I'm back from a dealer in laboratory equipment that sells to assay labs and services what it sells. They want a benchtop 96-channel pipetting robot with a 300 µL head, about 500 a year. Their customers fill plates by hand today and lose time and consistency. It is a middle-priced product: a technician stays beside it and can do simple moves, but each stroke must be driven.

**Work**
- Source and target plates both stay on the machine. A 300 µL transfer between them takes 20 s at most.
- Plates have the ANSI/SLAS footprint, 127.76 x 85.48 mm, with 96 wells at 9 mm or 384 at 4.5 mm, filled in four quarters. Labware is up to 60 mm high and 0.5 kg per place.
- Volumes are proven by weighing to ISO 8655.
- Tips are disposable, 68 mm long, with a collar 7.4 mm across and 5.5 mm high. They come in trays of 96 with a hollow underside of 114 x 77 mm. The machine must press on a full set, which takes 890 N, and strip it again.

**Place**
- A bench strip 450 mm deep (supply plug apart) and 550 mm wide, with all that moves, under a shelf at 700 mm. No more than 25 kg.
- 15 to 30 °C indoors. Supply is their own 24 V, 60 W adapter.

**Safety**
- A hand among the plates may be pressed with 100 N at most. Tip loading needs more, so it must be possible only on purpose.
- Plates stay where they are when power fails.

**Service**
- The lab takes the pipetting head out for cleaning without tools, and its calibration goes with it.
- The dealer's technicians reach electronics and drives on the customer's bench with hand tools.

Processes and suppliers are open.

---

## What 890 N does to a small machine

A set of tips takes 890 N, or 9.3 N a tip. A hand may feel only 100 N. The frame and one axis must therefore be strong, while that same axis must normally be weak. Apart from tip loading, it lifts only its own table and 1 kg of labware.

## Layout

| Choice | Taken | Rejected, and why |
|---|---|---|
| Vertical motion | Fixed head, table lifts 140 mm | Moving head: leads for piston motor, encoder, home sensor, head memory and work light would all flex. The table needs one |
| Source to target | Two-place slider, pushed by hand | Driven slider: a third motor and a second pinch point, with a technician standing there anyway |
| Metering | Ground piston through a fixed O-ring | Seal on the piston: 48,000 long bores a year to finish |
| Stripping tips | Three turns of 36, 28 and 32 | All at once: 890 N plus about 210 N for seals and springs exceeds the drive's 1000 N |

The nests lie 156 mm apart. At its two ends the slider sweeps 497 mm. Fitted tips end 137 mm above the lowered nest, and full lift brings the nest 3 mm past their ends, so every well floor is in reach.

## Lift: strong on purpose, weak otherwise

A 12 x 4 ball screw stands 100 mm behind the cones. Seating needs 890 x 4 / (2π x 0.9) = 630 N mm at the screw, or 0.31 N m at the motor through a 2:1 belt. A NEMA 23 stepper of 0.65 N m gives that. Its current is capped at 1300 N of lift. The motor's 0.7 N m brake closes when power fails.

The screw hangs from two angular contact bearings in the bridge, so tip loading pulls it and cannot buckle it. The 100 mm offset gives 89 N m. Carriage blocks 62 mm apart in height take 89,000 / 62 / 2 = 718 N each, on rails rated 4.61 kN. Two 6 mm stainless arms reach through slots in the column wall. Just behind the table they are 26 mm deep and see 445 x 56 / 676 mm³ = 37 MPa. They deepen toward the carriage to keep the table level.

The nut lifts the carriage through two springs with 2 mm of travel. A proximity switch trips after 0.8 mm, at an estimated 70 N. Beyond 2 mm the nut plate lies solidly on the carriage and passes the seating force. Going down, the carriage only rests on its nut, so a trapped hand bears its weight. A second switch sees the nut drop away.

The overload switch is bridged only when three things agree:
- the lift is between 129.3 and 132.3 mm, shown by a notched vane
- a magnet shows that the tip holder is in the nest
- each hand holds a key, one on the keypad and one 570 mm away on the top cap, pressed within half a second of each other

Gates and a timer do this, and the controller cannot set them. Stop key, hood switch and both force switches drop a latch that disables the motors and sets the brake.

## Finding four quarters by hand

The slider runs on a stage that itself moves fore and aft. Ball plungers drop into dimples 2.25 mm apart, which give the 96-well place and the four 384-well places. Each of the four miniature blocks takes 445 N at seating, against 2.55 kN. A post in a polyurethane sleeve catches both slides 0.15 mm beyond their detents.

## The head

A 3.5 mm piston displaces 9.62 mm² x 31.2 mm = 300 µL, and the stroke is 32 mm. An error of 0.01 mm in diameter changes volume by 0.6 %, so pistons are ground. Their heads float between two plates, and each piston finds the middle of its seal.

The cylinders are 3.8 mm and touch no piston, so acetal will do. Over 15 K it outgrows the aluminium by about 0.07 mm at the last column. The bores leave 0.15 mm a side.

A second stepper, with a 10 x 2 ball screw as its shaft, stands straight above the cones. At 1000 N it needs 0.35 N m. After 3 mm of blow-out the piston plate meets eight rods and pushes the ejector plate down 7 mm. Stepped seats spread the stripping: 36 x 9.3 + 210 = about 545 N.

The head slides in from the front on two tongues. Four thumb screws lock it and couple the drive. A memory board carries its calibration.

## Pieces at 500 a year

| Pieces | Material | Process and what it asks |
|---|---|---|
| Side panels, hood, top cap, base cover | PC-ABS | Injection moulded: even walls, draft, room for shrinkage |
| Cheeks, wall stay | Aluminium 6061, 8 mm | Laser cut, threads made in a jig |
| Base, spine, bridge, beam, carriage, table, stage, slider, drive plates | Aluminium 6061 | Milled, with mating seats in one set-up |
| Column wall, rear panel, fascia, head plates | Aluminium 5052 | Laser cut, the fascia also bent |
| Arms, motor mount, flags | Stainless 304 | Laser cut, flags also bent |
| Cones | Stainless 303 | Turned |
| Pistons | Stainless 304 | Cold headed, then ground |
| Cylinder block, handle | Acetal | Milled |
| Stop post, index plates | Stainless 420 | Turned or milled, hardened |
| Light guide | Acrylic | Laser cut, which leaves a clear edge |

Windowed aluminium cheeks weigh about 1.1 kg each. Steel ones would weigh three times that.

Motors, ball screws, rails, bushes, bearings, belt, sensors, O-rings, stop key and seating key are bought.

## Cables

The main board stands behind the spine. Leads for the upper half climb the rear corners in clips. One 3.2 mm cable hangs in a U of about 24 mm radius to the carriage and ends in a junction for its two switches. Both switches conduct while all is well, so a broken core reads as a trip.

## Assembly and service

1. Build the lift on the spine and the piston drive on its motor plate, and close the cheeks round them.
2. Lower this tower onto the base, where the right cheek's two dowels find their hole and slot.
3. Hang the side panels, then fit top sheet, light guide, cap and main board.
4. Fit column wall, base cover, table and fascia.
5. Slide in the head, then close rear panel and hood.

The hood pulls off its magnets. Ten screws free the rear panel and expose the board. With hood and rear panel off and two screws out, each side panel slides back 13 mm and comes away.

## Check against the brief

| Target | Verdict |
|---|---|
| 300 µL, 96 channels | Met: 308 µL at full stroke |
| ISO 8655 | To be tested |
| 20 s transfer | To be tested: four lifts at 50 mm/s and two strokes at 20 mm/s take 14.4 s, plus the push |
| Plates, 384 wells | Met: nests 128.3 x 86 mm, offsets ±2.25 mm |
| Labware 60 mm high | Met: with the tips' ends level with the nest's floor, 2.5 mm remain under their collars |
| 0.5 kg per place | Met: 5 N at 156 mm and the slider's own 9 N or so at 78 mm make 1.5 N m, or about 37 N on either half of the two 40 mm slider blocks, rated 2.55 kN |
| 890 N seating | Not shown yet: with about 45 N of table and load the lift needs 935 N of its rated 1000 N. Friction in rails and belt must be measured, and a larger motor chosen if it takes the 65 N left. Table tilt, estimated at 0.19 mm over eight rows, to be tested |
| Tip trays | Fit as drawn: a grid of 113.4 x 76.7 mm enters their 114 x 77 mm hollow. Real trays are to be measured |
| Stripping | To be tested: about 545 N, but 955 N if seals run dry |
| 450 x 550 x 700 mm | Met by the machine: 400 x 497 x 606 mm. When it is not in a nest, the tip holder, about 144 x 85 mm, has room beside the tower: behind the slider's path some 155 x 155 mm of the strip are free |
| 25 kg | To be weighed: estimated 17.4 kg |
| 15 to 30 °C | Not shown yet: of the 0.15 mm a side round each piston, heat and the guide pins' play together take up to about 0.11, since heat also uses up the pins' play. Bore places and the acetal's moisture growth must be added, and the clearances widened if short |
| 24 V, 60 W | To be tested |
| 100 N on a hand | To be tested: after the switch trips, 1.2 mm at 50 mm/s leaves 24 ms to stop |
| Power failure | Met: 0.7 N m brake against 0.31 N m |
| Head out without tools | Met: magnets hold the hood and four thumb screws the head, whose memory board goes with it |
| Service access | Met for the board and both motors with the covers off; the lift's screw and rails need the frame opened, and a way to do that on the bench must be worked out |
| Middle price | Not costed |

Weak spots, still open:
- While tips are seated, the gap over the holder's posts closes from 15.2 to 12.2 mm with the guard bridged. Only the held keys and a speed of 2 mm/s protect a hand. One key would leave the other hand free, so the gates ask for two, too far apart for one hand to hold both. A bystander's hand still depends on the user letting go. The buyer must say whether that will do, or the nest needs a guard.
- No sensor reads the slider's place, so a wrong quarter is the user's error, unless the detents get sensors. That is a question for the buyer.
- The arm slots have no bellows, and spills can enter. They need a cover or a raised lip.
- Tips much shorter than these would need more lift.

design.py (build123d, millimetres) builds the pieces and their assembly, and ends with product, the parts list, where each made piece names the folder of its shop programs. Its other words: bodies: what moves as one, the first standing still; joins: how the copies of a body hold; joints: a tree, each at 0 in the pose drawn; after: joints that move first; holds_by: the pair that keeps a setting, or hand, or load; stops: copies that meet at the end of a range; couples: gears, screws, belts and cables; followers: pushed along until they touch; springs: their two ends; cables: drawn only; order: each copy with the way it comes from, and how far; show: about six seconds of the product at work; beside: lies by the product; carries: the load of its use; yearly: how many are made in a year; spec: the ratings, loads, sizes and flows of such a product; drives: what moves each axis; tools: tool points with their payload; unit: two parts of one bought reducer or screw; tolerances: datums, sizes and fits that matter, by piece. Part 1 of 4:

FILE: design.py
"""Benchtop 96-channel pipetting robot with a 300 uL head, a lifting table and a two-place slider.

x runs to the right, y to the rear and z up from the bench; the z axis passes through the middle of the cones.
Frame, cover and head pieces share that origin; standard and repeated parts have their own.
"""
import math
from collections import namedtuple

from build123d import *


# ---- Covers
HALF = 90  # half the width
REAR, REAR_R = 214, 7
WALL, THIN_WALL, SHEET, SEAM, GATE_GAP = 3, 2.5, 2, 0.3, 0.5
DRAFT = 1
BAND, DECK = 3, 22  # underside and top of the base plate
NOSE_Y, NOSE_CORNER_Y, NOSE_R, TOE_Y = -181, -173, 18, -154
CREASE_Y, CREASE_Z, SLOPE = -92, 50, 14.5
COLUMN_Y, BAY_FLOOR, BAY_R, COLUMN_Z = 68, 56, 30, 82
BEVEL_X, BEVEL_Y, BEVEL_Z = 83, 8, 4  # the bay's edge falls back from BEVEL_X to the side
ARCH_R, ARCH_BEVEL = 16, 1
SLOT_X, SLOT_W, SLOT_TOP, SLOT_FRONT = 62, 8, 262.5, 50
PEEP_X, PEEP_W, PEEP_L, PEEP_Z = 27, 3, 45, 174.5
HOOD_Y, HOOD_R, HOOD_Z, HOOD_SEAM_Y = -57, 24, 313, 27
LAP_Y, LAP_T, LAP_R = -28, 3.4, 6
SIDE_SLOT_W, SIDE_SLOT_Z = 4, (421, 541)
WINDOW_W, WINDOW_H, WINDOW_Z = 38, 15, 347
STRIP_Z, STRIP_H, STRIP_W = 552, 4, 8
CAP_Z, TOP, TOP_RISE = STRIP_Z + STRIP_H, 570, 2.2  # the top rises toward the rear
PANEL_GAP = 1.5  # a side panel stands on the base and is free to grow: its height scatters by 0.9, and 15 K add 0.4
PANEL_TOP = CAP_Z - PANEL_GAP
CAP_ROWS = ((0, 0), (0.3, 0.7), (0.62, 2.8), (0.87, 6.2), (1, 11))  # share of the height, and inset of the cap's rounded edge
HUMP_W, HUMP_Y, HUMP_R, HUMP_TOP, HUMP_FALL = 74, (-38, 182), 16, 603, 6.6  # the ridge over the piston motor
HUMP_ROWS = ((-0.03, -4), (0.14, 0), (0.5, 2.8), (0.82, 5), (0.96, 8), (1, 12))
HUMP_BLEND = 3  # the radius at the ridge's foot; inside it is one wall more
KEYPAD_Y, KEYPAD_W, KEYPAD_D, FILM_T, FILM_SINK, KEY_D = -126, 136, 56, 0.25, 0.5, 6
KEYS, STOP_KEY = ((-52, -4), (-35, 8), (-30, -9), (-8, 5), (4, -7), (14, 5)), (50, 13)  # across and up the slope
STOP_KEY_D, STOP_KEY_HEAD, STOP_KEY_BUTTON = 12, (14, 1.5), (9, 2)  # a panel button with its own nut: barrel; head and button, across and high
STOP_KEY_L, STOP_KEY_THREAD, STOP_KEY_TRAVEL, STOP_KEY_HOLE = 18, 12, 1.5, 12.5  # the hole is drawn along the mould's pull
SEATING_KEY = (-54, 85)  # a button of the same size on the top cap, which keeps the second hand away while tips are seated
BOSS_D, INSERT_D, INSERT_L = 8, 4, 4
PANEL_FLOAT, TOP_CAP_HOLE = 1.3, 3.8  # play each way at a side panel's studs and lap screws, and wide holes, for the long mouldings' shrinkage
LAP_SLOT, LAP_RECESS, LAP_FLOOR = 4.5, 7.6, 1.8  # a lap screw's upright slot, that for its head, and the floor between them
KEYHOLE_D, PANEL_SLIDE = 10, 13  # a side panel hangs on five studs, slides forward and is locked by its lap screws
WALL_EAR_X, WALL_EAR_H = (70.5, 74.7), 4  # the column wall's ears hook behind the head beam
MAGNET_D, MAGNET_L, MAGNET_Z, STRIKE_SINK = 6, 3, (363, 500), 2  # the hood hangs on four screw heads, which enter the magnets' bores
JACK_AT, ROCKER_AT, ROCKER_CUT = (-40, 44), (-5, 44), (19.2, 13)
VENT_W, VENT_L, VENT_PITCH, VENTS, VENT_Z = 3, 40, 9, 13, (130, 180, 490)

# ---- Frame
CHEEK_X, CHEEK_T = 75, 8
CHEEK_OUT, CHEEK_MID = CHEEK_X + CHEEK_T, CHEEK_X + CHEEK_T / 2
CHEEK_FRONT, CHEEK_BAY, CHEEK_REAR, CHEEK_TOP = -36, COLUMN_Y + SHEET, REAR - SHEET, STRIP_Z - SHEET
CHEEK_TOE = ((CHEEK_BAY, 86), (74, 80), (74, 62), (54, 42), (-95, 42), (-95, DECK))
CHEEK_WINDOWS = ((88, 137, 46, 164), (88, 137, 176, 302), (157, 194, 46, 164), (157, 194, 176, 302),
                 (-12, 50, 350, 508), (86, 194, 338, 434), (62, 194, 446, 538))  # y from, to; z from, to
BASE_FLOOR, BASE_POCKET_R = 3, 9
BASE_POCKETS = ((-59, 59, -134, 62), (-48, 48, -172, -110), (-72, 72, -96, 10), (-72, 72, 30, 62), (-43, 43, 156, 207),
                (32, 55, 67, 138), (-55, -32, 67, 138))  # x from, to; y from, to
FEET, FOOT_D, FOOT_H, FOOT_SEAT = ((72, -148), (64, 190)), 20, 10, 2.8
SPINE_Y, SPINE_T, SPINE_RIB = 142, 10, 1.5
SPINE_BACK, SPINE_MID = SPINE_Y + SPINE_T, SPINE_Y + SPINE_T / 2
SPINE_WINDOW, SPINE_WINDOWS_Z = 34, ((44, 94), (108, 156), (176, 240), (254, 294))
BRIDGE_Y, BRIDGE_Z, BRIDGE_TOP = 78, 310, 330
MOTOR_PLATE_Z, MOTOR_PLATE_TOP, MOTOR_PLATE_REAR = 518, 528, 40
DOWEL_D, DOWEL_L, REAM_STOCK = 4, 12, 0.2
DOWEL_SLIP, DOWEL_LEAD_IN = 4.05, 0.5  # the holes that go over the pins
BASE_DOWEL_Y, BASE_SLOT = (-20, 165), 2  # the rear dowel stands in a slot, with so much room along the line to the front one
DIAMOND, DIAMOND_SHANK = (1, 2.8), DOWEL_D + 0.02  # a diamond pin's lands and its width between them; its p6 shank
STAY = ((62, DECK), (86, DECK), (86, 40), (81, 60), (81, 97), (CHEEK_BAY, 97), *CHEEK_TOE[:3], (62, 50))  # backs the column wall's lower edge

# ---- Lift
LIFT = 140
SCREW_Y, LIFT_D, LIFT_LEAD, JOURNAL_D, END_D = 100, 12, 4, 10, 8
Guide = namedtuple("Guide", "width height pitch sink length top gap block_w block_l holes_along holes_across thread")
LIFT_GUIDE = Guide(15, 10, 40, 4.5, 260, 16, 4, 32, 42.1, 20, 25, 4)  # miniature rail 15
SLIDER_GUIDE = Guide(9, 6.5, 20, 3.5, 210, 10, 2, 20, 39.9, 16, 15, 3)  # miniature rail 9, long block
ROW_GUIDE = SLIDER_GUIDE._replace(length=55)
RAIL_X, RAIL_Z, BLOCK_Z = 32, 176, (72, 134)
CARRIAGE_X, CARRIAGE_RIB, CARRIAGE_WEB = 59, 10, 8.5
CARRIAGE_Y, CARRIAGE_BACK, CARRIAGE_Z, CARRIAGE_TOP = 80, SPINE_Y - LIFT_GUIDE.top, 56, 160
SHELF_Z, SHELF_TOP, OVERLOAD, CARRIAGE_CABLE = 100, 118, 2, (92, 148)
NUT_PLATE_T, NUT_PLATE_X, NUT_PLATE_Y = 10, 42, 16
NUT_PLATE_Z = SHELF_Z - OVERLOAD - NUT_PLATE_T
Nut = namedtuple("Nut", "body length flange thick flats circle angles")
LIFT_NUT = Nut(24, 40, 40, 10, 30, 32, (45, 135, 225, 315))
NUT_DROP, NUT_FLOAT = 6, 0.2  # the carriage only rests on the nut, so a hand under the table bears no more than its weight
OVERLOAD_X, OVERLOAD_POCKET, OVERLOAD_GUIDE = 28, 8, 6.2
SWITCH_D, SWITCH_L = 4, 26  # both switch at a gap of 1.5 to steel
OVERLOAD_SWITCH = (36, 90, SHELF_Z + 0.3)  # sees the nut plate after 0.8 of its travel
TRAP_SWITCH = (-17, SCREW_Y, NUT_PLATE_Z + 0.5)  # loses the nut's flange after 1.2 of its drop
TRAP_RELIEF, OVERLOAD_RELIEF = (3 * SWITCH_D, 2.5), (2 * SWITCH_D, 2)  # wide and deep: each switch stands clear of the metal that holds it
TRAP_RELIEF_END, TRAP_SCREW_Z = 22.5, NUT_PLATE_Z + 6
OVERLOAD_SPRING = (1.2, 10, OVERLOAD + OVERLOAD_POCKET)  # wire, outside, fitted length
FIXED_BEARING, FOOT_BEARING = (10, 26, 8), (8, 22, 7)  # 7000 and 608: bore, outside, width
FIXED_TOP = BRIDGE_TOP - 0.1  # back to back, preloaded by the lock nut; the load keeps the outer rings on their shoulder
FIXED_Z, FOOT_BEARING_Z = FIXED_TOP - 2 * FIXED_BEARING[2], 14
FOOT_FLOAT, FOOT_LEAD_IN = 1, 0.5  # the foot bearing is pressed on its k5 journal; its outer ring slides in the base's H7 bore as the frame warms
PLATE_T, CAP_D, CAP_CIRCLE = 3, 44, 36
BELT_PITCH, BELT_W, BELT_TEETH, BELT_CENTRES = 3, 9, 85, 81.94  # HTD 3M
BIG_TEETH, SMALL_TEETH, PULLEY_HUB, PULLEY_FLANGE, PULLEY_FACE = 40, 20, 7.5, 1.2, 10.3
BELT_Z, PULLEY_MID = 347.5, PULLEY_HUB + PULLEY_FLANGE + PULLEY_FACE / 2
MOTOR_Y = SCREW_Y + BELT_CENTRES
MOTOR_W, MOTOR_L, MOTOR_HOLES, MOTOR_PILOT, MOTOR_SHAFT, BRAKE_L, ENCODER_L = 56.4, 45, 47.14, 38.1, 21, 32, 12  # NEMA 23
MOUNT_X, MOUNT_Y, MOUNT_SLOT_Y = 36, (130, 211), 140
BUFFER = 10
ARM_T, ARM_Z, ARM_TOP = 6, 64, 85
ARM_OUT = CARRIAGE_X + ARM_T
ARM_HEEL = ((80, ARM_Z), (93, DECK + BUFFER), (107, DECK + BUFFER), (122, ARM_Z), (122, 140), (88, 140), (CARRIAGE_Y, 132))
ARM_HAUNCH = ((CARRIAGE_Y, 96), (36, ARM_TOP))  # deepens the arm's root, so that the table stays level while tips are seated
FLAG_T, FLAG_L, FLAG_W, FLAG_H, FLAG_HOLES, LIFT_FLAG_Z = 1, 18, 16, 10, (7.5, 14.5), 103
FORK_HOLES, FORK_FOOT = 19, 2
SEATING = (129.3, 132.3)  # the lift at which the vane's notch lights the seating sensor; tips meet their seals at 129.7 and, under load, are home at 131.9
SEATING_SENSOR_Z, VANE_BOTTOM, VANE_TOP, VANE_FOOT, VANE_NOTCH = 166, 24, 168, 16, 5.5  # the vane shades the sensor over all the rest of the lift
VANE_HOLE_X, VANE_HOLES_Z, VANE_SETTING = -10.5, (70, 146), 1  # slots, by which the notch is set to a gauge in the nest
LIFT_SENSORS = ((CARRIAGE_X - FLAG_T / 2, SPINE_Y, LIFT_FLAG_Z), (0, SPINE_Y, SEATING_SENSOR_Z))  # home, and seating

# ---- Table and slider
TABLE_Y, TABLE_REAR, TABLE_TOP = -59, 56, 74
FASCIA_Y, FASCIA_Z, FASCIA_TOP, FASCIA_STEP = -62, 63, 90, -44
INDEX = 2.25  # half the 4.5 mm pitch of a 384-well plate, ANSI/SLAS 4
ROW_RAIL_X, SLIDER_RAIL_Y, BLOCK_FLOOR, BLOCK_RECESS = 34, 30, 5, 1.5  # the floor under a rail block, and its screws' heads in it
# Each rail is pushed against a shoulder on its inner side. Of each pair of blocks, the first is pushed against its pocket's inner wall;
# the second has room all round, finds its place as the slide is run from end to end, and is tightened last
RAIL_SHOULDER, RAIL_GROOVE, BLOCK_ROOM = 1, 16, 1
TABLE_FLOOR = ARM_Z + BLOCK_FLOOR
ROW_RAIL_Z = TABLE_FLOOR + ROW_GUIDE.top
STAGE_Z = ROW_RAIL_Z - RAIL_SHOULDER
STAGE_X, STAGE_Y, STAGE_FLOOR, STAGE_TOP = 44, (-52, 45), STAGE_Z + BLOCK_FLOOR, STAGE_Z + 7
BALL_D, BALL_STROKE, PLUNGER_L, PLUNGER_GAP, DIMPLE_D = 2.5, 0.8, 9, 0.2, 2
# The stop post rocks in a polyurethane sleeve in the table, and catches slider and stage just past the detents, which alone give their places.
# With the row handle in the middle, an index plate's nose meets it at the 96-well place;
# with the handle pushed or pulled, the nose passes it and the slider runs on to the outer 384-well place
STOP_D, STOP_TIP, STOP_COLLAR, STOP_L, STOP_THREAD = 8, (2.4, 3), (10, 1.5), 25.5, 10.4  # body; tip and collar, across and long
SLEEVE_D, SLEEVE_L, SLEEVE_SQUEEZE, SLEEVE_SEAT, SLEEVE_LEDGE = 16, 8, 0.3, 15.8, 13.5
STOP_Z, STOP_WASHER = TABLE_TOP - SLEEVE_L, (4.3, 12, 1)
OVERRUN, STOP_SWAY = 0.15, 1.6  # from a detent to the post; the post's room to give, in the stage
INDEX_STOP = INDEX + OVERRUN
INDEX_T, INDEX_W, INDEX_END, INDEX_NOSE, INDEX_R, INDEX_RAMP = 3, 16, 32, 1.2, 1.6, 0.4  # lengths run from the post's axis
DETENT, INDEX_HOLES, ROW_INDEX_X = (10, -4), (17, 27), 14  # the middle dimple, and the screws
SLIDER_RAIL_Z = STAGE_FLOOR + SLIDER_GUIDE.top
SLIDER_Z, NEST_Z, LIP_Z, RIM_Z = SLIDER_RAIL_Z - RAIL_SHOULDER, 101, 102.5, 105
NEST_PITCH, SLIDER_END, SLIDER_W, WING_L, WING_W, WING_T = 156, 74, 111, 16, 97, 4
NEST_L, NEST_W, NEST_R, LEAD_IN = 128.3, 86, 1.6, 1.5  # ANSI/SLAS 1 footprint 127.76 x 85.48 with its least corner radius, and play
LIP_L, LIP_LEAD_IN, LIP_LEAD_IN_L, NEST_GAP_Z = NEST_L - 12, 1, NEST_L - 20, 97  # the low front lip; the floor of the gap between the nests
RIM_CORNER = 0.5  # the radius that breaks the upright corners where the rim is cut away
SLIDER_POCKET, SLIDER_POCKET_Y = (122, 16, 5.5), (15, 44)
NEST_BLOCK, NEST_BLOCK_X, NEST_BLOCK_Y, NEST_BLOCK_HOLES = (7, 30, 14), 67.8, -27, 21
HANDLE_W, HANDLE_H, HANDLE_T, HANDLE_Z, HANDLE_TAB = 96, 14, 8, 79, (62, 8)
HANDLE_BACK, HANDLE_PIN, HANDLE_CHAMFER = FASCIA_Y - INDEX_STOP - SEAM, (30, (STAGE_Z + STAGE_TOP) / 2), 2

# ---- Head
PITCH, COLUMNS, ROWS = 9, 12, 8  # ANSI/SLAS 4 well positions
CONE_Z, CONE_OUT = 296, 10
BEAD_D, WAIST_D, SHANK_D, CONE_BORE, CONE_FLANGE, SPIGOT_L, RING_Z = 4.8, 4, 5.2, 2, (7, 2), 1.1, 7.6
SHANK_GROOVE_Z, SHANK_GROOVE_D = (17, 18.5), 4.8  # the ring between ejector plate and head
EJECTOR_Z, EJECTOR_T, EJECTOR_L, EJECTOR_W, EJECTOR_HOLE = CONE_Z + CONE_OUT, 3.5, 109, 92, 5.8
# The tips are stripped in three turns, 36, 28 and 32, from the outside in: a step is as long as a tip's way off its seal
EJECTOR_STEP, EJECTOR_SEAT, EJECTOR_BACK = 1.8, 7.8, (92, 56, 3)  # the seats for the inner tips' collars, and the raised back over them
ROD_X, ROD_Y, ROD_D = (38, 46), 42, 4
HEAD_X, HEAD_Y, HEAD_R, HEAD_BLEND, HEAD_Z = 63.5, 50, 4, 2, 315
BLOCK_BOTTOM, BLOCK_TOP, SEAL_TOP, BLOCK_Y = 329, 379, 385, HEAD_Y - SHEET
TONGUE_X, TONGUE_Z, TONGUE_LEAD_IN = 68, 321, 3  # an extra stroke after each reversal takes up their play and that of the pistons' heads
PISTON_D, PISTON_HEAD, PISTON_TIP, CYLINDER_D = 3.5, (5, 2), 343.5, 3.8  # 300 uL in 31.2 mm
CORD, GLAND_D, GLAND_L = 1, 5.2, 1.3  # O-ring 3.5 x 1, squeezed 15 % on a piston, which is fitted with silicone grease
ROOT_GLAND_D, ROOT_GLAND_L = 6.2, 0.75  # the same ring, squeezed 25 % on the face of a cone's flange, over which the acetal may grow
HEAD_PINS, HEAD_PIN_HOLE, PISTON_PLAY = ((10, ROD_Y), (-10, -ROD_Y)), DOWEL_D + 0.1, 0.05
STROKE, BLOW_OUT, EJECT = 32, 3, 7
PISTON_PLATE_Z = SEAL_TOP + BLOW_OUT + EJECT
COVER_Z, DRIVE_Z, DRIVE_TOP = PISTON_PLATE_Z + 6, PISTON_PLATE_Z + 14, PISTON_PLATE_Z + 26
PISTON_PLATE_X, COVER_X, COVER_Y, COVER_CHAMFER, CLAMP_X = 53.2, 66, 46, 1.5, 57
GUIDE_PIN_D, GUIDE_PIN_L, GUIDE_PIN_Y = 5, 65, 17
GUIDE_PIN_SEAT, GUIDE_PIN_BORE = GUIDE_PIN_D - 0.03, GUIDE_PIN_D + 0.2  # pressed into the cover; free in the acetal from 5 to 40 C
ROD_Z, ROD_TOP = EJECTOR_Z + EJECTOR_T, SEAL_TOP + EJECT
CLIP_D, CLIP_T, CLIP_GROOVE = 7, 0.6, 3.2  # DIN 6799
EJECTOR_SPRING = (0.5, 5.6, 30)  # wire, outside, fitted length
EJECTOR_SPRING_Z = BLOCK_TOP - CLIP_T - EJECTOR_SPRING[2]
HEAD_PLATE_X, HEAD_PLATE_SCREW_X, LABEL = 59, 27, (44, 20, 2)
RECEIVER_TOP, RECEIVER_PIN_Z, LATCH_X, LATCH_T = 340, 335, 69.5, 4
RECEIVER_REAR, RECEIVER_FLARE = HEAD_Y - 0.4, (2, 8)  # short of the beam; each lip of the groove falls back so far over that length
RECEIVER_Y = (CHEEK_FRONT + RECEIVER_REAR) / 2
BEAM_TOP, LAMP_Y, LAMP_POCKET, DIFFUSER, LAMP_CABLE = 335, 60, (128, 14, 10), (132, 17, 2), (57, 62)
GROMMET_D = 5.5

# ---- Piston drive
DRIVE_X, DRIVE_FRONT, DRIVE_TAIL = 74, -36, 68
PISTON_SCREW_D, PISTON_LEAD, PISTON_SCREW_END = 10, 2, 443
PISTON_NUT = Nut(18, 28, 35, 5, 22, 27, (30, 150, 210, 330))
PEDESTAL_D, PEDESTAL_Z, PEDESTAL_TOP = 36, DRIVE_TOP - 2, 481  # on the lower stops, the screw still stands 4 out of its nut
PEDESTAL_L, PEDESTAL_R, PEDESTAL_CHAMFER = PEDESTAL_TOP - PEDESTAL_Z, PEDESTAL_D / 2 - 0.02, 0.5
GUIDE_X, GUIDE_Y, GUIDE_D, GUIDE_L, GUIDE_Z = 45, 19, 10, 118, DRIVE_TOP - 6
BUSH_D, BUSH_L, BUSH_PILOT, BUSH_FLANGE, BUSH_CIRCLE, COLLAR_L = 19, 29, 6, (30, 6), 29, 10
CLAW_LIP, CLAW_L, CLAW_H, CLAW_RAMP = 61, 56, 13, (2, 10)  # short, so that the receiver rails carry the head before its cover meets the ramps
DRIVE_STOP_X, DRIVE_STOP_L, DRIVE_STOP_STUD = 70, 45, 8  # with the head out, the claws land on these pillars, 1 below the end of ejection
COUPLING = (2 * PITCH, -3 * PITCH)  # between the pistons' heads
DRIVE_FLAG_Z = (DRIVE_Z + DRIVE_TOP) / 2
DRIVE_SENSOR_Z = DRIVE_FLAG_Z - FLAG_W / 2 + 1  # dark from 4 below the lower stops to 1 above zero, so that homing knows its way

# ---- Tip holder, an accessory that stands by until tips are loaded
HOLDER_AT = (-95, 310)
HOLDER_L, HOLDER_W, HOLDER_H, HOLDER_FACET, HOLDER_ROOM = 127.76, 85.48, 58, 9, (116, 77)  # ANSI/SLAS 1 footprint
EAR_X, EAR_Y, EAR_Z, EAR_R = 71, (10, 36), 42, 3.2  # half widths of the clip's ear and of the posts'
POST_X, POST_Y, POST_D, POST_H = 66, 30, 9, 11.5
TRAY_L, TRAY_W, TRAY_FLANGE, TRAY_H, TIP_COLLAR, TIP_L = 123, 82, 3.5, 10, 5.5, 68
TRAY_WALL, TRAY_HOLLOW, TRAY_Z = 1.5, (114, 77), HOLDER_H + 0.1
GRID, GRID_HOLE, GRID_Z = (113.4, 76.7), 6.6, 52  # rises into the tray's hollow, centres it and bears the seating force under each collar
GRID_TOP = TRAY_Z + TRAY_H - TRAY_WALL
HOLDER_MAGNET, HOLDER_MAGNET_Z = (12, 3), 44  # in the rear wall; it gives 2.3 mT at the holder sensor, behind the column wall
HOLDER_SENSOR, HOLDER_SENSOR_Z = (20, 4, 10), NEST_Z + sum(SEATING) / 2 + HOLDER_MAGNET_Z
HOLDER_CLIP_T, HOLDER_CLIP_W, HOLDER_CLIP_R, HOLDER_CLIP_BEND = 0.5, 10, 2, 80
HOLDER_CLIP_LEGS, HOLDER_CLIP_Z, HOLDER_CLIP_HOLE = (22, 1.5, 10.7), 47, 5  # its three straights, its foot's height, and the hole above that

# ---- Boards
PCB_T, BOARD_R, BOARD_HOLE, STANDOFF_L = 1.6, 2, 3.2, 8
MAIN_BOARD, MAIN_BOARD_Z, MAIN_HOLES = (120, 150), 145, [(x, y) for x in (-55, 55) for y in (-70, 0, 70)]
MAIN_PLUGS = {"supply": (40, -66), "brake": (24, -66), "keypad": (6, -66), "overload": (-11, -66), "labware": (-26, -66),
              "lift home": (-41, -66), "lift motor": (-2, 66), "lift encoder": (-20, 66), "piston motor": (40, 66),
              "piston encoder": (20, 66), "piston home": (-41, 66), "hood": (-50, 52), "head": (-48, 41),
              "work light": (-50, 30), "status light": (-50, 19), "seating": (-50, 9), "holder": (-50, -11), "stop": (-50, -28), "seating key": (50, 40)}
KEYPAD_BOARD, KEYPAD_BOARD_X, KEYPAD_PLUG = (98, 44), -11, (39, 13)
KEY_LEDS, KEY_LED_HOLE = [(x - KEYPAD_BOARD_X, -y) for x, y in KEYS], 2.1
LIGHT_BOARD, LIGHT_HOLE_X, LIGHT_PLUG_X, STATUS_Y = (104, 12), 47, 33, -38
MEMORY_BOARD, CONTACT_Z, CONTACT_PITCH, CONTACT_Y = (62, 22), 341, 2.54, 60
REED_L, REED_T, REED_Z = 24, 6, 480  # the reed lies along y, end on to a magnet of its own
CLINCH_HOLE = 4.2

# ---- Harness
Clip = namedtuple("Clip", "d reach")  # nylon P-clip: its bundle, and from there to its screw
HARNESS_CLIP, LOOP_CLIP, BAND_T, BAND_W = Clip(10, 13), Clip(3, 9.5), 1.2, 10
LANE_X, LANE_Y, LANE_Z = CHEEK_X - BAND_T - HARNESS_CLIP.d / 2, 188, (256, 345)
LOOP_X, LOOP_Y, LOOP_Z = -70, SPINE_Y - BAND_T - LOOP_CLIP.d / 2, 216  # the fixed end of the carriage's loop, a little above the middle of its travel
LOOP_D, LOOP_END = 3.2, (-ARM_OUT, CARRIAGE_CABLE[0], 131)  # both clips squeeze its jacket; the second is on the left arm
LOOP_GUARD, LOOP_GUARD_AT, LOOP_GUARD_T = (63, 229), (110, 194.5), 0.5  # a smooth liner over the left cheek's windows, beside the loop
JUNCTION, JUNCTION_AT = (12, 10, 24), (-32, CARRIAGE_BACK - CARRIAGE_WEB, 140)  # where the loop's cores part to the two switches

# ---- Fastenings
UP, DOWN, LEFT, RIGHT, FRONT, BACK = (0, 0, 1), (0, 0, -1), (-1, 0, 0), (1, 0, 0), (0, -1, 0), (0, 1, 0)
THREAD_PITCH = {2.5: 0.45, 3: 0.5, 4: 0.7, 5: 0.8}
CLEARANCE = {2.5: 2.9, 3: 3.4, 4: 4.5, 5: 5.5}
COUNTERBORE = {3: 6, 4: 8, 5: 10}
CAP, BUTTON, SUNK, GRUB, THUMB, KNOB = "ISO4762", "ISO7380", "ISO10642", "ISO4026", "slim head 10 x 6", "with collar, head 16 x 9.5"
Shoulder = namedtuple("Shoulder", "d length head height stud stud_length")
OVERLOAD_SHOULDER = Shoulder(6, NUT_PLATE_T + OVERLOAD + OVERLOAD_POCKET, 10, 4.5, 5, 9.5)
NUT_SHOULDER, PANEL_STUD = Shoulder(4, LIFT_NUT.thick + NUT_DROP, 7, 3, 3, 7), Shoulder(4, CHEEK_T + SEAM, 9, 2.5, 3, INSERT_L)
LAP_SHOULDER = Shoulder(4, LAP_FLOOR + 0.2, 7, 1.5, 3, 6)
SPRING_WASHER = (4.3, 7, 0.5)  # bore, outside, thickness
WASHERS = dict.fromkeys(("Mount screw", "Lift motor screw", "Piston motor screw", "Head screw"), SPRING_WASHER)
Screws = namedtuple("Screws", "kind d length seats")  # a seat: the point under the head or its washer, and the way the head faces


def facing(way, points):
    return [(tuple(p), way) for p in points]


def mirrored(points):
    return [(s * p[0], *p[1:]) for p in points for s in (1, -1)]


def corners(x, y):
    return [(sx * x, sy * y) for sx in (1, -1) for sy in (1, -1)]


def level(z, points):
    return [(x, y, z) for x, y in points]


def sides(x, points, out=1):
    """Seats on the right and on the left, at points (y, z)."""
    return [((s * x, y, z), (s * out, 0, 0)) for s in (1, -1) for y, z in points]


def circle(d, angles, centre=(0, 0)):
    return [(centre[0] + d / 2 * math.cos(math.radians(a)), centre[1] + d / 2 * math.sin(math.radians(a))) for a in angles]


def rail_holes(guide):
    count = int((guide.length - 12) // guide.pitch) + 1
    return [(k - (count - 1) / 2) * guide.pitch for k in range(count)]


def slope_z(y):
    return CREASE_Z + (y - CREASE_Y) * math.tan(math.radians(SLOPE))


DIAGONALS = (45, 135, 225, 315)
WELLS = [((c - (COLUMNS - 1) / 2) * PITCH, (r - (ROWS - 1) / 2) * PITCH) for r in range(ROWS) for c in range(COLUMNS)]
RODS = [p for x in ROD_X for p in corners(x, ROD_Y)]
GUIDES = corners(GUIDE_X, GUIDE_Y)
STRIKE_Y = CHEEK_FRONT - 3  # the top of an M3 cap head
INDEX_PLANES = [Plane((0, 0, SLIDER_Z), RIGHT, DOWN), Plane((-NEST_PITCH, 0, SLIDER_Z), LEFT, DOWN), Plane((ROW_INDEX_X, -DETENT[0], TABLE_TOP), BACK, UP)]
PLACE_DETENTS, ROW_DETENT = [(DETENT[0], -DETENT[1]), (-DETENT[0], DETENT[1])], (ROW_INDEX_X - DETENT[1], 0)
PLACE_FACE, ROW_FACE = SLIDER_Z - INDEX_T, TABLE_TOP + INDEX_T  # where the balls run
BALL_SEATED = BALL_D / math.sqrt(2) - DIMPLE_D / 2  # from there to the middle of a ball in its dimple
BALL_FREE = BALL_D / 2 + PLUNGER_GAP - BALL_STROKE  # and of one that is off its plate
SLOPE_PLANE = Plane((0, KEYPAD_Y, slope_z(KEYPAD_Y)), RIGHT, (0, -math.sin(math.radians(SLOPE)), math.cos(math.radians(SLOPE))))
MAIN_PLANE = Plane((0, SPINE_BACK + STANDOFF_L, MAIN_BOARD_Z), LEFT, BACK)
KEYPAD_PLANE = Plane(SLOPE_PLANE.from_local_coords((KEYPAD_BOARD_X, 0, -WALL)), RIGHT, -SLOPE_PLANE.z_dir)
STOP_KEY_PLANE = Plane(SLOPE_PLANE.from_local_coords((*STOP_KEY, FILM_T - FILM_SINK)), RIGHT, SLOPE_PLANE.z_dir)
LAMP_Z = HEAD_Z + LAMP_POCKET[2]
BIG_HUB_Z, SMALL_HUB_Z = BELT_Z + PULLEY_MID - PULLEY_HUB / 2, BELT_Z - PULLEY_MID + PULLEY_HUB / 2
MAIN_POSTS = [(-x, SPINE_BACK, MAIN_BOARD_Z + y) for x, y in MAIN_HOLES]
LOW_BUFFERS = mirrored([(CARRIAGE_X + ARM_T / 2, SCREW_Y, DECK)])
HIGH_BUFFERS = mirrored([(CARRIAGE_X - CARRIAGE_RIB / 2, SCREW_Y, BRIDGE_Z)])
OVERLOADS = mirrored([(OVERLOAD_X, SCREW_Y)])
NUT_PINS = circle(LIFT_NUT.circle, LIFT_NUT.angles[1::2], (0, SCREW_Y))
STATUS_NUTS = facing(DOWN, mirrored([(LIGHT_HOLE_X, STATUS_Y, CHEEK_TOP)]))
PANEL_BOSSES = [(-55, 32), *[(204, z) for z in (70, 240, 400, 500)]]
LAP_SCREWS = [(LAP_Y + 8, z) for z in (385, 535)]
LAP_SEATS = sides(CHEEK_OUT + LAP_SHOULDER.length, LAP_SCREWS)
DRIVE_STOPS = facing(UP, mirrored([(DRIVE_STOP_X, RECEIVER_Y, RECEIVER_TOP)]))
CAP_BOSSES = mirrored([(62, -44), (62, 192)])
COVER_BOSSES = mirrored([(68, -106), (66, 20)])
MAGNETS = mirrored([(CHEEK_MID, STRIKE_Y, z) for z in MAGNET_Z])
REED_MAGNET = (CHEEK_X - REED_T / 2, STRIKE_Y, REED_Z)
SCREWS = {  # set screws, shoulder screws, ejector screws and ball plungers go in with thread-locker
    "Foot screw": Screws(CAP, 4, 10, facing(DOWN, level(FOOT_H - FOOT_SEAT, mirrored(FEET)))),
    "Base screw": Screws(CAP, 4, 20, facing(DOWN, mirrored([(CHEEK_MID, y, DECK - 11) for y in (-80, 20, 85, 135, 195)]))),
    "Stay screw": Screws(CAP, 4, 20, facing(DOWN, [(0, y, DECK - 11) for y in (68, 80)])),
    "Cheek screw": Screws(SUNK, 5, 16, sides(CHEEK_OUT, [
        *((SPINE_MID, z) for z in (45, 125, 205, 285)), *((y, BRIDGE_Z + 10) for y in (90, 140)), (56, BLOCK_BOTTOM),
        *((y, MOTOR_PLATE_Z + 5) for y in (-26, 30))])),
    "Receiver screw": Screws(SUNK, 5, 16, sides(CHEEK_OUT, [(RECEIVER_Y + y, RECEIVER_PIN_Z) for y in (-17, 17)])),
    "Lift rail screw": Screws(CAP, 3, 12, facing(FRONT, mirrored(
        [(RAIL_X, SPINE_Y - LIFT_GUIDE.height + LIFT_GUIDE.sink, RAIL_Z + z) for z in rail_holes(LIFT_GUIDE)]))),
    "Carriage screw": Screws(CAP, 3, 10, facing(FRONT, mirrored([(RAIL_X + dx, CARRIAGE_BACK - CARRIAGE_WEB + 2, z + dz)
        for z in BLOCK_Z for dx, dz in corners(LIFT_GUIDE.holes_across / 2, LIFT_GUIDE.holes_along / 2)]))),
    "Overload switch screw": Screws(GRUB, 3, 6, facing(FRONT, [(OVERLOAD_SWITCH[0], OVERLOAD_SWITCH[1] - SWITCH_D / 2 - 6, (SHELF_Z + SHELF_TOP) / 2)])),
    "Trap switch screw": Screws(GRUB, 3, 6, facing(FRONT, [(TRAP_SWITCH[0], TRAP_SWITCH[1] - SWITCH_D / 2 - 6, TRAP_SCREW_Z)])),
    "Bearing cap screw": Screws(CAP, 4, 10, facing(UP, level(BRIDGE_TOP + PLATE_T, circle(CAP_CIRCLE, DIAGONALS, (0, SCREW_Y))))),
    "Mount screw": Screws(CAP, 4, 10, facing(UP, mirrored([(x, MOUNT_SLOT_Y, BRIDGE_TOP + PLATE_T) for x in (20, 30)]))),
    "Lift motor screw": Screws(CAP, 4, 10, facing(UP, [(x, MOTOR_Y + y, BRIDGE_TOP + PLATE_T) for x, y in corners(MOTOR_HOLES / 2, MOTOR_HOLES / 2)])),
    "Screw pulley set screw": Screws(GRUB, 4, 10, [((13.5, SCREW_Y, BIG_HUB_Z), RIGHT), ((0, SCREW_Y - 14, BIG_HUB_Z), FRONT)]),
    "Motor pulley set screw": Screws(GRUB, 3, 4, [((7.5, MOTOR_Y, SMALL_HUB_Z), RIGHT), ((0, MOTOR_Y + 8, SMALL_HUB_Z), BACK)]),
    "Arm screw": Screws(SUNK, 5, 16, sides(ARM_OUT, [(88, 72), (113, 72), (88, 108), (113, 131)])),
    "Table screw": Screws(SUNK, 4, 16, sides(ARM_OUT, [(y, ARM_Z + 5.5) for y in (-32, 0, 32)])),
    "Fascia screw": Screws(BUTTON, 3, 6, sides(ARM_OUT + SHEET, [(y, ARM_TOP - 7) for y in (-46, 46)])),
    "Stage screw": Screws(BUTTON, 3, 6, facing(DOWN, [(x, s * SLIDER_RAIL_Y + y, STAGE_Z + BLOCK_RECESS)
        for s in (1, -1) for x, y in corners(SLIDER_GUIDE.holes_along / 2, SLIDER_GUIDE.holes_across / 2)])),
    "Row block screw": Screws(BUTTON, 3, 6, facing(DOWN, mirrored([(ROW_RAIL_X + x, y, ARM_Z + BLOCK_RECESS)
        for x, y in corners(ROW_GUIDE.holes_across / 2, ROW_GUIDE.holes_along / 2)]))),
    "Row rail screw": Screws(CAP, 3, 8, facing(DOWN, mirrored([(ROW_RAIL_X, y, ROW_RAIL_Z - ROW_GUIDE.height + ROW_GUIDE.sink) for y in rail_holes(ROW_GUIDE)]))),
    "Slider rail screw": Screws(CAP, 3, 8, facing(DOWN, [(x - NEST_PITCH / 2, s * SLIDER_RAIL_Y, SLIDER_RAIL_Z - SLIDER_GUIDE.height + SLIDER_GUIDE.sink)
        for s in (1, -1) for x in rail_holes(SLIDER_GUIDE)])),
    "Slider index screw": Screws(SUNK, 3, 8, facing(DOWN, [plane.from_local_coords((x, 0, INDEX_T)) for plane in INDEX_PLANES[:2] for x in INDEX_HOLES])),
    "Row index screw": Screws(SUNK, 3, 8, facing(UP, [INDEX_PLANES[2].from_local_coords((x, 0, INDEX_T)) for x in INDEX_HOLES])),
    "Stop post screw": Screws(BUTTON, 4, 10, facing(DOWN, [(0, 0, STOP_Z - STOP_WASHER[2])])),
    "Nest block screw": Screws(CAP, 3, 12, facing(DOWN, mirrored([(NEST_BLOCK_X, NEST_BLOCK_Y + s * NEST_BLOCK_HOLES / 2, SLIDER_Z + 3.5) for s in (1, -1)]))),
    "Lift flag screw": Screws(BUTTON, 3, 6, facing(BACK, [(CARRIAGE_X - x, CARRIAGE_BACK + FLAG_T, LIFT_FLAG_Z) for x in FLAG_HOLES])),
    "Vane screw": Screws(BUTTON, 3, 6, facing(BACK, [(VANE_HOLE_X, CARRIAGE_BACK + FLAG_T, z) for z in VANE_HOLES_Z])),
    "Junction screw": Screws(CAP, 3, 16, facing(FRONT, [(JUNCTION_AT[0], JUNCTION_AT[1] - JUNCTION[1], JUNCTION_AT[2])])),
    "Piston flag screw": Screws(BUTTON, 3, 6, facing(RIGHT, [(CARRIAGE_X + FLAG_T, DRIVE_TAIL - y, DRIVE_FLAG_Z) for y in FLAG_HOLES])),
    "Lift sensor screw": Screws(BUTTON, 3, 6, facing(FRONT, [(x + s * FORK_HOLES / 2, y - FORK_FOOT, z) for x, y, z in LIFT_SENSORS for s in (1, -1)])),
    "Piston sensor screw": Screws(BUTTON, 3, 6, facing(LEFT, [(CHEEK_X - FORK_FOOT, DRIVE_TAIL - FLAG_T / 2 + s * FORK_HOLES / 2, DRIVE_SENSOR_Z) for s in (1, -1)])),
    "Hood switch screw": Screws(BUTTON, 3, 12, facing(LEFT, [(CHEEK_X - REED_T, CHEEK_FRONT + REED_L / 2 + y, REED_Z - 7) for y in (-7, 7)])),
    "Bush screw": Screws(CAP, 4, 12, facing(DOWN, level(MOTOR_PLATE_Z - BUSH_FLANGE[1], [p for g in GUIDES for p in circle(BUSH_CIRCLE, DIAGONALS, g)]))),
    "Piston motor screw": Screws(CAP, 4, 12, facing(DOWN, level(MOTOR_PLATE_TOP - 5, corners(MOTOR_HOLES / 2, MOTOR_HOLES / 2)))),
    "Guide rod screw": Screws(SUNK, 5, 16, facing(DOWN, level(DRIVE_Z + 0.2, GUIDES))),
    "Pedestal screw": Screws(CAP, 4, 70, facing(DOWN, level(PEDESTAL_TOP + PISTON_NUT.thick - 70, circle(PISTON_NUT.circle, PISTON_NUT.angles)))),
    "Claw screw": Screws(CAP, 3, 20, facing(UP, mirrored([(DRIVE_X - 4, y, DRIVE_TOP) for y in (-20, 0, 20)]))),
    "Coupling thumb screw": Screws(KNOB, 4, 20, facing(UP, level(DRIVE_TOP, mirrored([COUPLING])))),
    "Latch thumb screw": Screws(THUMB, 4, 12, facing(FRONT, mirrored([(LATCH_X, CHEEK_FRONT - LATCH_T, RECEIVER_PIN_Z)]))),
    "Head screw": Screws(CAP, 4, 65, facing(UP, level(SEAL_TOP, [*mirrored([(CLAMP_X, y) for y in (-34, 0, 34)]), (0, ROD_Y), (0, -ROD_Y)]))),
    "Piston cover screw": Screws(CAP, 3, 10, facing(UP, level(DRIVE_Z - 3.5, [*corners(22, 40.5), *mirrored([(3 * PITCH, 0)])]))),
    "Ejector screw": Screws(SUNK, 2.5, 8, facing(DOWN, level(EJECTOR_Z, RODS))),
    "Head plate screw": Screws(BUTTON, 3, 10, [*facing(FRONT, mirrored([(HEAD_PLATE_SCREW_X, -HEAD_Y, z) for z in (WINDOW_Z, BLOCK_TOP - 7)])),
                                               *facing(BACK, mirrored([(HEAD_PLATE_SCREW_X, HEAD_Y, BLOCK_TOP - 7)]))]),
    "Memory board screw": Screws(BUTTON, 3, 10, facing(BACK, mirrored([(HEAD_PLATE_SCREW_X, HEAD_Y + PCB_T, WINDOW_Z)]))),
    "Contact block screw": Screws(CAP, 3, 16, facing(UP, mirrored([(12, CONTACT_Y, BEAM_TOP + 10)]))),
    "Work light screw": Screws(BUTTON, 3, 6, facing(DOWN, mirrored([(LIGHT_HOLE_X, LAMP_Y, LAMP_Z - PCB_T)]))),
    "Status light screw": Screws(BUTTON, 3, 6, facing(UP, mirrored([(LIGHT_HOLE_X, STATUS_Y, STRIP_Z + PCB_T)]))),
    "Main board screw": Screws(BUTTON, 3, 6, facing(BACK, [(x, y + STANDOFF_L + PCB_T, z) for x, y, z in MAIN_POSTS])),
    "Top sheet screw": Screws(BUTTON, 3, 8, facing(UP, mirrored([(CHEEK_MID, y, STRIP_Z) for y in (0, 90, 170)]))),
    "Top cap screw": Screws(BUTTON, 3, 6, facing(DOWN, level(CHEEK_TOP, CAP_BOSSES))),
    "Base cover screw": Screws(CAP, 3, 16, facing(DOWN, level(DECK - 12, COVER_BOSSES))),
    "Column wall screw": Screws(BUTTON, 3, 8, facing(FRONT, [(x, COLUMN_Y, COLUMN_Z + 10) for x in (CHEEK_MID, 0, -CHEEK_MID)])),
    "Rear panel screw": Screws(BUTTON, 3, 8, facing(BACK, mirrored([(CHEEK_MID, REAR, z) for z in (40, 160, 290, 430, 535)]))),
    "Holder clip screw": Screws(BUTTON, 3, 6, facing(LEFT, [(-EAR_X - HOLDER_CLIP_T, 0, HOLDER_CLIP_Z + HOLDER_CLIP_HOLE)])),
    "Hood strike screw": Screws(CAP, 3, 8, facing(FRONT, [(x, CHEEK_FRONT, z) for x, _, z in MAGNETS])),
    "Harness clip screw": Screws(BUTTON, 4, 8, sides(CHEEK_X - 2 * BAND_T, [(LANE_Y + HARNESS_CLIP.reach, z) for z in LANE_Z], -1)),
    "Loop clip screw": Screws(BUTTON, 4, 8, [((LOOP_X + LOOP_CLIP.reach, SPINE_Y - 2 * BAND_T, LOOP_Z), FRONT),
                                             ((LOOP_END[0] - 2 * BAND_T, LOOP_END[1] + LOOP_CLIP.reach, LOOP_END[2]), LEFT)]),
}

DOWELS = {  # the middle of each dowel, and the side from which it is pressed in; the right cheek is the frame's datum
    "Base front dowel": facing(DOWN, [(CHEEK_MID, BASE_DOWEL_Y[0], DECK)]),
    "Base rear dowel": facing(DOWN, [(CHEEK_MID, BASE_DOWEL_Y[1], DECK)]),
    "Spine dowel": sides(CHEEK_X, [(SPINE_MID, 85)]),
    "Spine diamond pin": sides(CHEEK_X, [(SPINE_MID, 245)]),
    "Bridge dowel": facing(RIGHT, [(CHEEK_X, 115, BRIDGE_Z + 10)]),
    "Beam dowel": facing(RIGHT, [(CHEEK_X, 65, BLOCK_BOTTOM)]),
    "Motor plate dowel": facing(RIGHT, [(CHEEK_X, 2, MOTOR_PLATE_Z + 5)]),
    "Receiver dowel": sides(CHEEK_X, [(RECEIVER_Y + 27, RECEIVER_PIN_Z)]),
    "Receiver diamond pin": sides(CHEEK_X, [(RECEIVER_Y - 27, RECEIVER_PIN_Z)]),
    "Arm dowel": sides(CARRIAGE_X, [(100.5, 72)]),
    "Arm diamond pin": sides(CARRIAGE_X, [(100.5, 119)]),
    "Cone plate dowel": facing(UP, level(BLOCK_BOTTOM, HEAD_PINS)),
    "Seal plate dowel": facing(DOWN, level(BLOCK_TOP, HEAD_PINS)),
}
DIAMONDS = {"Spine diamond pin": UP, "Receiver diamond pin": BACK, "Arm diamond pin": UP}  # each is relieved along the line to its dowel
HANDLE_PIN_L, HANDLE_PIN_HOLE = 26, DOWEL_D + 1.5
HANDLE_PINS = facing(FRONT, mirrored([(HANDLE_PIN[0], HANDLE_BACK - 5.5 + HANDLE_PIN_L / 2, HANDLE_PIN[1])]))
GUIDE_PINS = facing(DOWN, level(DRIVE_Z - GUIDE_PIN_L / 2, corners(CLAMP_X, GUIDE_PIN_Y)))


# ---- Features that many pieces share
def seated(seats):
    return [Plane(point, z_dir=way).location for point, way in seats]


def turned(*points):
    """A solid of revolution about z, through points (radius, z)."""
    with BuildPart() as solid:
        with BuildSketch(Plane.XZ):
            Polygon(*points, align=None)
        revolve(axis=Axis.Z)
    return solid.part


def block(xs, ys, zs, radius=0, axis=Axis.Z):
    """A box between limits, with its edges along the axis rounded."""
    with BuildPart() as solid:
        with Locations((sum(xs) / 2, sum(ys) / 2, sum(zs) / 2)):
            Box(*(abs(b - a) for a, b in (xs, ys, zs)))
        if radius:
            fillet(solid.edges().filter_by(axis), radius)
    return solid.part


def about(half, middle=0):
    return middle - half, middle + half


def pocket(xs, ys, zs, radius=0, axis=Axis.Z):
    add(block(xs, ys, zs, radius, axis), mode=Mode.SUBTRACT)


def sink(seats, *points):
    with Locations(*seated(seats)):
        add(turned(*points), mode=Mode.SUBTRACT)


def holes(seats, d, depth, start=0):
    sink(seats, (0, -start), (d / 2, -start), (d / 2, -start - depth), (0, -start - depth))


def threads(seats, d, depth, start=0, through=False):
    """Tapped holes; a blind one is drilled two pitches deeper."""
    end, p = -start - depth, THREAD_PITCH[d]
    core = [] if through else [((d - p) / 2, end), ((d - p) / 2, end - 2 * p)]
    sink(seats, (0, -start), (d / 2, -start), (d / 2, end), *core, (0, core[-1][1] if core else end))


def pass_holes(name, depth, start=0, recess=0):
    """Clearance holes for a set of screws, countersunk or counterbored to suit their heads."""
    kind, d, _, seats = SCREWS[name]
    r = CLEARANCE[d] / 2
    if kind == SUNK:
        mouth = [(0, recess), (1.12 * d + recess, recess), (r, r - 1.12 * d)]
    elif recess:
        mouth = [(0, recess), (COUNTERBORE[d] / 2, recess), (COUNTERBORE[d] / 2, 0), (r, 0)]
    else:
        mouth = [(0, -start), (r, -start)]
    sink(seats, *mouth, (r, -start - depth), (0, -start - depth))


def tap_holes(name, grip, through=0):
    """Threads for a set of screws, beginning grip below their heads."""
    _, d, length, seats = SCREWS[name]
    threads(seats, d, through or round(length - grip + 1.5 * THREAD_PITCH[d] + 0.05, 1), grip, bool(through))


def pin_holes(seats, d, depth, start=0):
    """Blind reamed holes; the drill goes a little deeper."""
    end, core = -start - depth, (d - REAM_STOCK) / 2
    sink(seats, (0, -start), (d / 2, -start), (d / 2, end), (core, end), (core, end - 0.6), (0, end - 0.6))


def dowel_holes(*names):
    """Reamed holes for the dowels' inner halves."""
    for name in names:
        pin_holes(DOWELS[name], DOWEL_D, DOWEL_L / 2)


def slip_holes(names, depth, blind=False):
    """Reamed holes with a lead-in, in the piece that goes over the dowels."""
    seats, r = [(point, -Vector(way)) for name in names for point, way in DOWELS[name]], DOWEL_SLIP / 2
    (pin_holes if blind else holes)(seats, DOWEL_SLIP, depth)
    sink(seats, (0, 0), (r + DOWEL_LEAD_IN, 0), (r, -DOWEL_LEAD_IN), (0, -DOWEL_LEAD_IN))


def boss(length):
    """A screw boss from its face at z = 0 downward, still solid; boss_holes cuts the seat for an insert and the core beyond."""
    lean = length * math.tan(math.radians(DRAFT / 2))
    return turned((0, 0), (BOSS_D / 2, 0), (BOSS_D / 2 + lean, -length), (0, -length))


def boss_holes(seats, depth):
    lean = depth * math.tan(math.radians(DRAFT / 2))
    core = [(1.7, -INSERT_L), (1.7 - lean, -depth)]
    sink(seats, (0, 0), (INSERT_D / 2, 0), (INSERT_D / 2, -INSERT_L), *core, (0, -depth))


def base_plan(inset=0, back=0):
    """The outline of the base, with its bowed nose."""
    x = HALF - inset
    with BuildSketch() as plan:
        with BuildLine():
            Polyline((x, NOSE_CORNER_Y + inset + back), (x, REAR - inset), (-x, REAR - inset), (-x, NOSE_CORNER_Y + inset + back))
            ThreePointArc((-x, NOSE_CORNER_Y + inset + back), (0, NOSE_Y + inset + back), (x, NOSE_CORNER_Y + inset + back))
        make_face()
        fillet(plan.vertices().group_by(Axis.Y)[0], NOSE_R - inset)
        fillet(plan.vertices().group_by(Axis.Y)[-1], REAR_R - inset)
    return plan.sketch


def tower_plan(inset=0, rear=REAR):
    """The outline of the tower's top."""
    with BuildSketch() as plan:
        with Locations((0, (HOOD_Y + rear) / 2)):
            Rectangle(2 * (HALF - inset), rear - HOOD_Y - 2 * inset)
        fillet(plan.vertices().group_by(Axis.Y)[0], HOOD_R - inset)
        fillet(plan.vertices().group_by(Axis.Y)[-1], max(REAR_R - inset / 3, 3))
    return plan.sketch


def bay(xs, depth=0):
    """The air over the foot and before the column, through sections at xs; depth moves its face into the covers."""
    sections = []
    for x in xs:
        fall = max(abs(x) - BEVEL_X, 0) / (HALF - BEVEL_X)
        dy, dz, front = BEVEL_Y * fall + 1.3 * depth, BEVEL_Z * fall + depth / math.cos(math.radians(SLOPE)), NOSE_Y - 10
        roof = HOOD_Z - ARCH_BEVEL * (1 - fall) + depth
        with BuildSketch(Plane.YZ.offset(x)) as side:
            Polygon((front, slope_z(front) - dz), (CREASE_Y, CREASE_Z - dz), (COLUMN_Y + dy, BAY_FLOOR - dz), (COLUMN_Y + dy, roof), (front, roof), align=None)
            low, high = side.vertices().group_by(Axis.X)[-1].sort_by(Axis.Y)
            fillet(low, BAY_R + dz)
            fillet(side.vertices().sort_by_distance(high.center())[0], ARCH_R + depth)
        sections.append(side.sketch.face().outer_wire())
    return Solid.make_loft(sections, ruled=True)


# ---- Covers
def panel_room(wall):
    """The room behind the right side panel's wall."""
    with BuildPart() as room:
        add(block((0, HALF - wall), (NOSE_Y, REAR - wall), (0, TOP)))
        fillet(room.edges().filter_by(Axis.Z).group_by(Axis.X)[-1].sort_by(Axis.Y)[-1], REAR_R - wall)
        add(bay((BEVEL_X, HALF + 2), wall), mode=Mode.SUBTRACT)
    return room.part


def make_right_side_panel():
    inner, joggle, span = HALF - WALL, HOOD_SEAM_Y + SEAM, (BEVEL_X, HALF + 2)
    with BuildPart() as panel:
        with BuildSketch(Plane.XY.offset(DECK)):
            add(base_plan())
        extrude(amount=PANEL_TOP - DECK)
        add(block(span, (TOE_Y, REAR + 1), (0, TOP)), mode=Mode.INTERSECT)
        add(bay(span), mode=Mode.SUBTRACT)
        add(panel_room(WALL), mode=Mode.SUBTRACT)
        pocket(span, (NOSE_Y, joggle), (HOOD_Z - 2 * ARCH_BEVEL, TOP))
        lap_z = (HOOD_Z, CHEEK_TOP - PANEL_GAP)
        with BuildSketch(Plane.YZ.offset(CHEEK_OUT)) as lap:  # the lap that guides the hood
            Polygon((LAP_Y, lap_z[0]), (joggle + WALL, lap_z[0]), (joggle + WALL, lap_z[1]), (LAP_Y, lap_z[1]), align=None)
            fillet(lap.vertices().group_by(Axis.X)[0], LAP_R)
        extrude(amount=LAP_T)
        add(block((CHEEK_OUT, HALF - 1), (joggle, joggle + WALL), lap_z))
        pocket((CHEEK_X, HALF + 1), (HOOD_SEAM_Y, HOOD_SEAM_Y + SIDE_SLOT_W), SIDE_SLOT_Z, 1.5, Axis.X)
        bosses = facing(LEFT, [(CHEEK_OUT, y, z) for y, z in PANEL_BOSSES])
        with Locations(*seated(bosses)):
            add(boss(inner - CHEEK_OUT + 1))
        boss_holes(bosses, INSERT_L + 0.8)
        for width, start in ((LAP_SLOT, 0), (LAP_RECESS, LAP_FLOOR)):
            with BuildSketch(Plane.YZ.offset(CHEEK_OUT + start)):
                with Locations(*LAP_SCREWS):
                    SlotCenterToCenter(2 * PANEL_FLOAT, width, rotation=90)
            extrude(amount=LAP_T, mode=Mode.SUBTRACT)
    return panel.part


def make_left_side_panel():
    with BuildPart() as panel:
        add(mirror(make_right_side_panel(), Plane.YZ, mode=Mode.PRIVATE))
    return panel.part


HOOD_LEAN = (HOOD_SEAM_Y - HOOD_Y) * math.tan(math.radians(0.6))


def hood_body(inset):
    """The hood's outer form, or with an inset the room inside it, drafted toward the front."""
    with BuildPart() as solid:
        with BuildSketch(Plane.XY.offset(HOOD_Z - 1 - inset)) as plan:
            Polygon((HALF - inset, HOOD_SEAM_Y), (inset - HALF, HOOD_SEAM_Y), (inset + HOOD_LEAN - HALF, HOOD_Y + inset), (HALF - inset - HOOD_LEAN, HOOD_Y + inset), align=None)
            fillet(plan.vertices().group_by(Axis.Y)[0], HOOD_R - inset)
        extrude(amount=STRIP_Z - HOOD_Z + 2 + 2 * inset)
    return solid.part


def hood_limits():
    """All that lies between the hood's drafted upper and lower edges."""
    top = STRIP_Z - SEAM
    with BuildPart() as solid:
        with BuildSketch(Plane.YZ):
            Polygon((HOOD_SEAM_Y + 1, HOOD_Z), (HOOD_SEAM_Y + 1, top), (HOOD_Y - 1, top - HOOD_LEAN), (HOOD_Y - 1, HOOD_Z + HOOD_LEAN), align=None)
        extrude(amount=HALF + 1, both=True)
    return solid.part


def make_hood():
    with BuildPart() as bosses:
        with Locations(*seated(facing(BACK, [*MAGNETS, REED_MAGNET]))):
            add(turned((0, STRIKE_SINK), (4.6, STRIKE_SINK), (4.9, -16), (0, -16)))
        add(hood_body(1), mode=Mode.INTERSECT)
    with BuildPart() as hood:
        add(hood_body(0))
        add(hood_body(THIN_WALL), mode=Mode.SUBTRACT)
        add(hood_limits(), mode=Mode.INTERSECT)
        add(bosses.part)
        bore = MAGNET_D / 2 + 0.05
        for places, cored in ((MAGNETS, 9.6), ([REED_MAGNET], 13.6)):
            sink(facing(BACK, places), (0, STRIKE_SINK), (bore + 0.35, STRIKE_SINK), (bore, 0.5), (bore, -MAGNET_L), (2.2, -MAGNET_L), (2.1, -cored), (0, -cored))
        with BuildSketch(Plane.XZ.offset(-HOOD_Y - THIN_WALL)):
            with Locations((0, WINDOW_Z)):
                RectangleRounded(WINDOW_W - 1, WINDOW_H - 1, 2)
        extrude(amount=THIN_WALL, taper=-11, mode=Mode.SUBTRACT)
    return hood.part


def sloped(z, angle):
    """The plane through height z over the cones that rises toward the rear by the angle."""
    return Plane((0, 0, z), RIGHT, (0, -math.sin(math.radians(angle)), math.cos(math.radians(angle))))


TOP_PLANE = sloped(TOP, TOP_RISE)
SEATING_KEY_PLANE = Plane(TOP_PLANE.from_local_coords((*SEATING_KEY, 0)), RIGHT, TOP_PLANE.z_dir)


def cap_body(wall):
    """The cap's outer form, or with a wall the room inside it."""
    with BuildPart() as solid:
        for share, inset in CAP_ROWS:
            with BuildSketch(sloped(CAP_Z + share * (TOP - CAP_Z - wall), share * TOP_RISE)):
                add(tower_plan(inset + wall * (1 - share / 2)))
        loft()
        for share, inset in HUMP_ROWS:
            fall, inset = wall * (0.5 + abs(share - 0.5)), inset + wall * (1 - abs(share - 0.5))
            with BuildSketch(sloped(TOP + share * (HUMP_TOP - TOP) - fall, TOP_RISE - share * (TOP_RISE + HUMP_FALL))):
                with Locations((0, sum(HUMP_Y) / 2)):
                    RectangleRounded(HUMP_W - 2 * inset, HUMP_Y[1] - HUMP_Y[0] - 2 * inset, HUMP_R - inset / 2)
        loft()
        deck = solid.faces().filter_by(sloped(TOP, TOP_RISE)).sort_by(SortBy.AREA)[-1]
        fillet(deck.inner_wires()[0].edges(), HUMP_BLEND + wall)
    return solid.part


def make_top_cap():
    with BuildPart() as cap:
        add(cap_body(0))
        add(cap_body(THIN_WALL), mode=Mode.SUBTRACT)
        for x, y in CAP_BOSSES:
            seat, height = facing(DOWN, [(x, y, STRIP_Z)]), TOP + y * math.tan(math.radians(TOP_RISE)) - STRIP_Z
            with Locations(*seated(seat)):
                add(boss(height - 1.5))
            boss_holes(seat, round(height - THIN_WALL - 0.5))
        holes(facing(UP, [SEATING_KEY_PLANE.from_local_coords((0, 0, -THIN_WALL / 2))]), STOP_KEY_HOLE, 2 * THIN_WALL, -THIN_WALL)
    return cap.part


def make_light_guide():
    with BuildPart() as guide:
        with BuildSketch(Plane.XY.offset(STRIP_Z)):
            add(tower_plan())
            add(tower_plan(STRIP_W), mode=Mode.SUBTRACT)
            with Locations((0, HOOD_SEAM_Y)):
                Rectangle(3 * HALF, REAR, align=(Align.CENTER, Align.MIN), mode=Mode.SUBTRACT)
            with Locations(*CAP_BOSSES[:2]):  # eyes round the cap's front bosses
                Circle(BOSS_D)
                Circle(BOSS_D / 2 + 0.25, mode=Mode.SUBTRACT)
        extrude(amount=STRIP_H)
    return guide.part


def make_top_sheet():
    with BuildPart() as sheet:
        with BuildSketch(Plane.XY.offset(CHEEK_TOP)):
            add(tower_plan(WALL + 1))
            with Locations((0, 6)):
                RectangleRounded(MOTOR_W + 6, MOTOR_W + 16, 4, mode=Mode.SUBTRACT)
            with Locations(*GUIDES):
                Circle(GUIDE_D / 2 + 2, mode=Mode.SUBTRACT)
            with Locations((0, 120)):
                RectangleRounded(120, 110, 10, mode=Mode.SUBTRACT)
        extrude(amount=SHEET)
        pass_holes("Top sheet screw", SHEET)
        holes(SCREWS["Top cap screw"].seats, TOP_CAP_HOLE, SHEET)
        holes(STATUS_NUTS, CLINCH_HOLE, SHEET)
    return sheet.part


def cover_body(wall):
    """The base cover's outer form, or with a wall the room inside it; side panels and arms pass through its cut-outs."""
    edge = BEVEL_X - SEAM
    with BuildPart() as solid:
        for z, more, back in ((DECK, 0, 0), (DECK + 80, 3, 24)):
            with BuildSketch(Plane.XY.offset(z)):
                add(base_plan(wall + more, back))
        loft(ruled=True)
        add(bay((-HALF - 2, -BEVEL_X, BEVEL_X, HALF + 2), wall), mode=Mode.SUBTRACT)
        for s in (1, -1):
            pocket((s * edge, s * (HALF + 1)), (TOE_Y - SEAM, REAR + 1), (0, TOP))
        with BuildSketch(Plane.XY.offset(BAY_FLOOR - 10)):
            with Locations(*mirrored([(SLOT_X, SLOT_FRONT)])):
                RectangleRounded(SLOT_W - 0.4, 40, 3, align=(Align.CENTER, Align.MIN))
        extrude(amount=COLUMN_Z - BAY_FLOOR + 15, taper=-0.6, mode=Mode.SUBTRACT)
        pocket(about(HALF), (0, REAR + 1), (COLUMN_Z, TOP))
        pocket(about(HALF), (CHEEK_BAY + 3, REAR + 1), (0, TOP))
    return solid.part


def key_holes():
    """The holes through which the touch keys are lit, and that of the stop key."""
    with BuildPart() as solid:
        for keys, d in ((KEYS, KEY_D), ([(*STOP_KEY, -(FILM_SINK + WALL) / 2)], STOP_KEY_HOLE)):
            with Locations(*[SLOPE_PLANE.from_local_coords(key) for key in keys]):
                add(turned((0, 3), (d / 2 + 0.1, 3), (d / 2 - 0.1, -6), (0, -6)))
    return solid.part
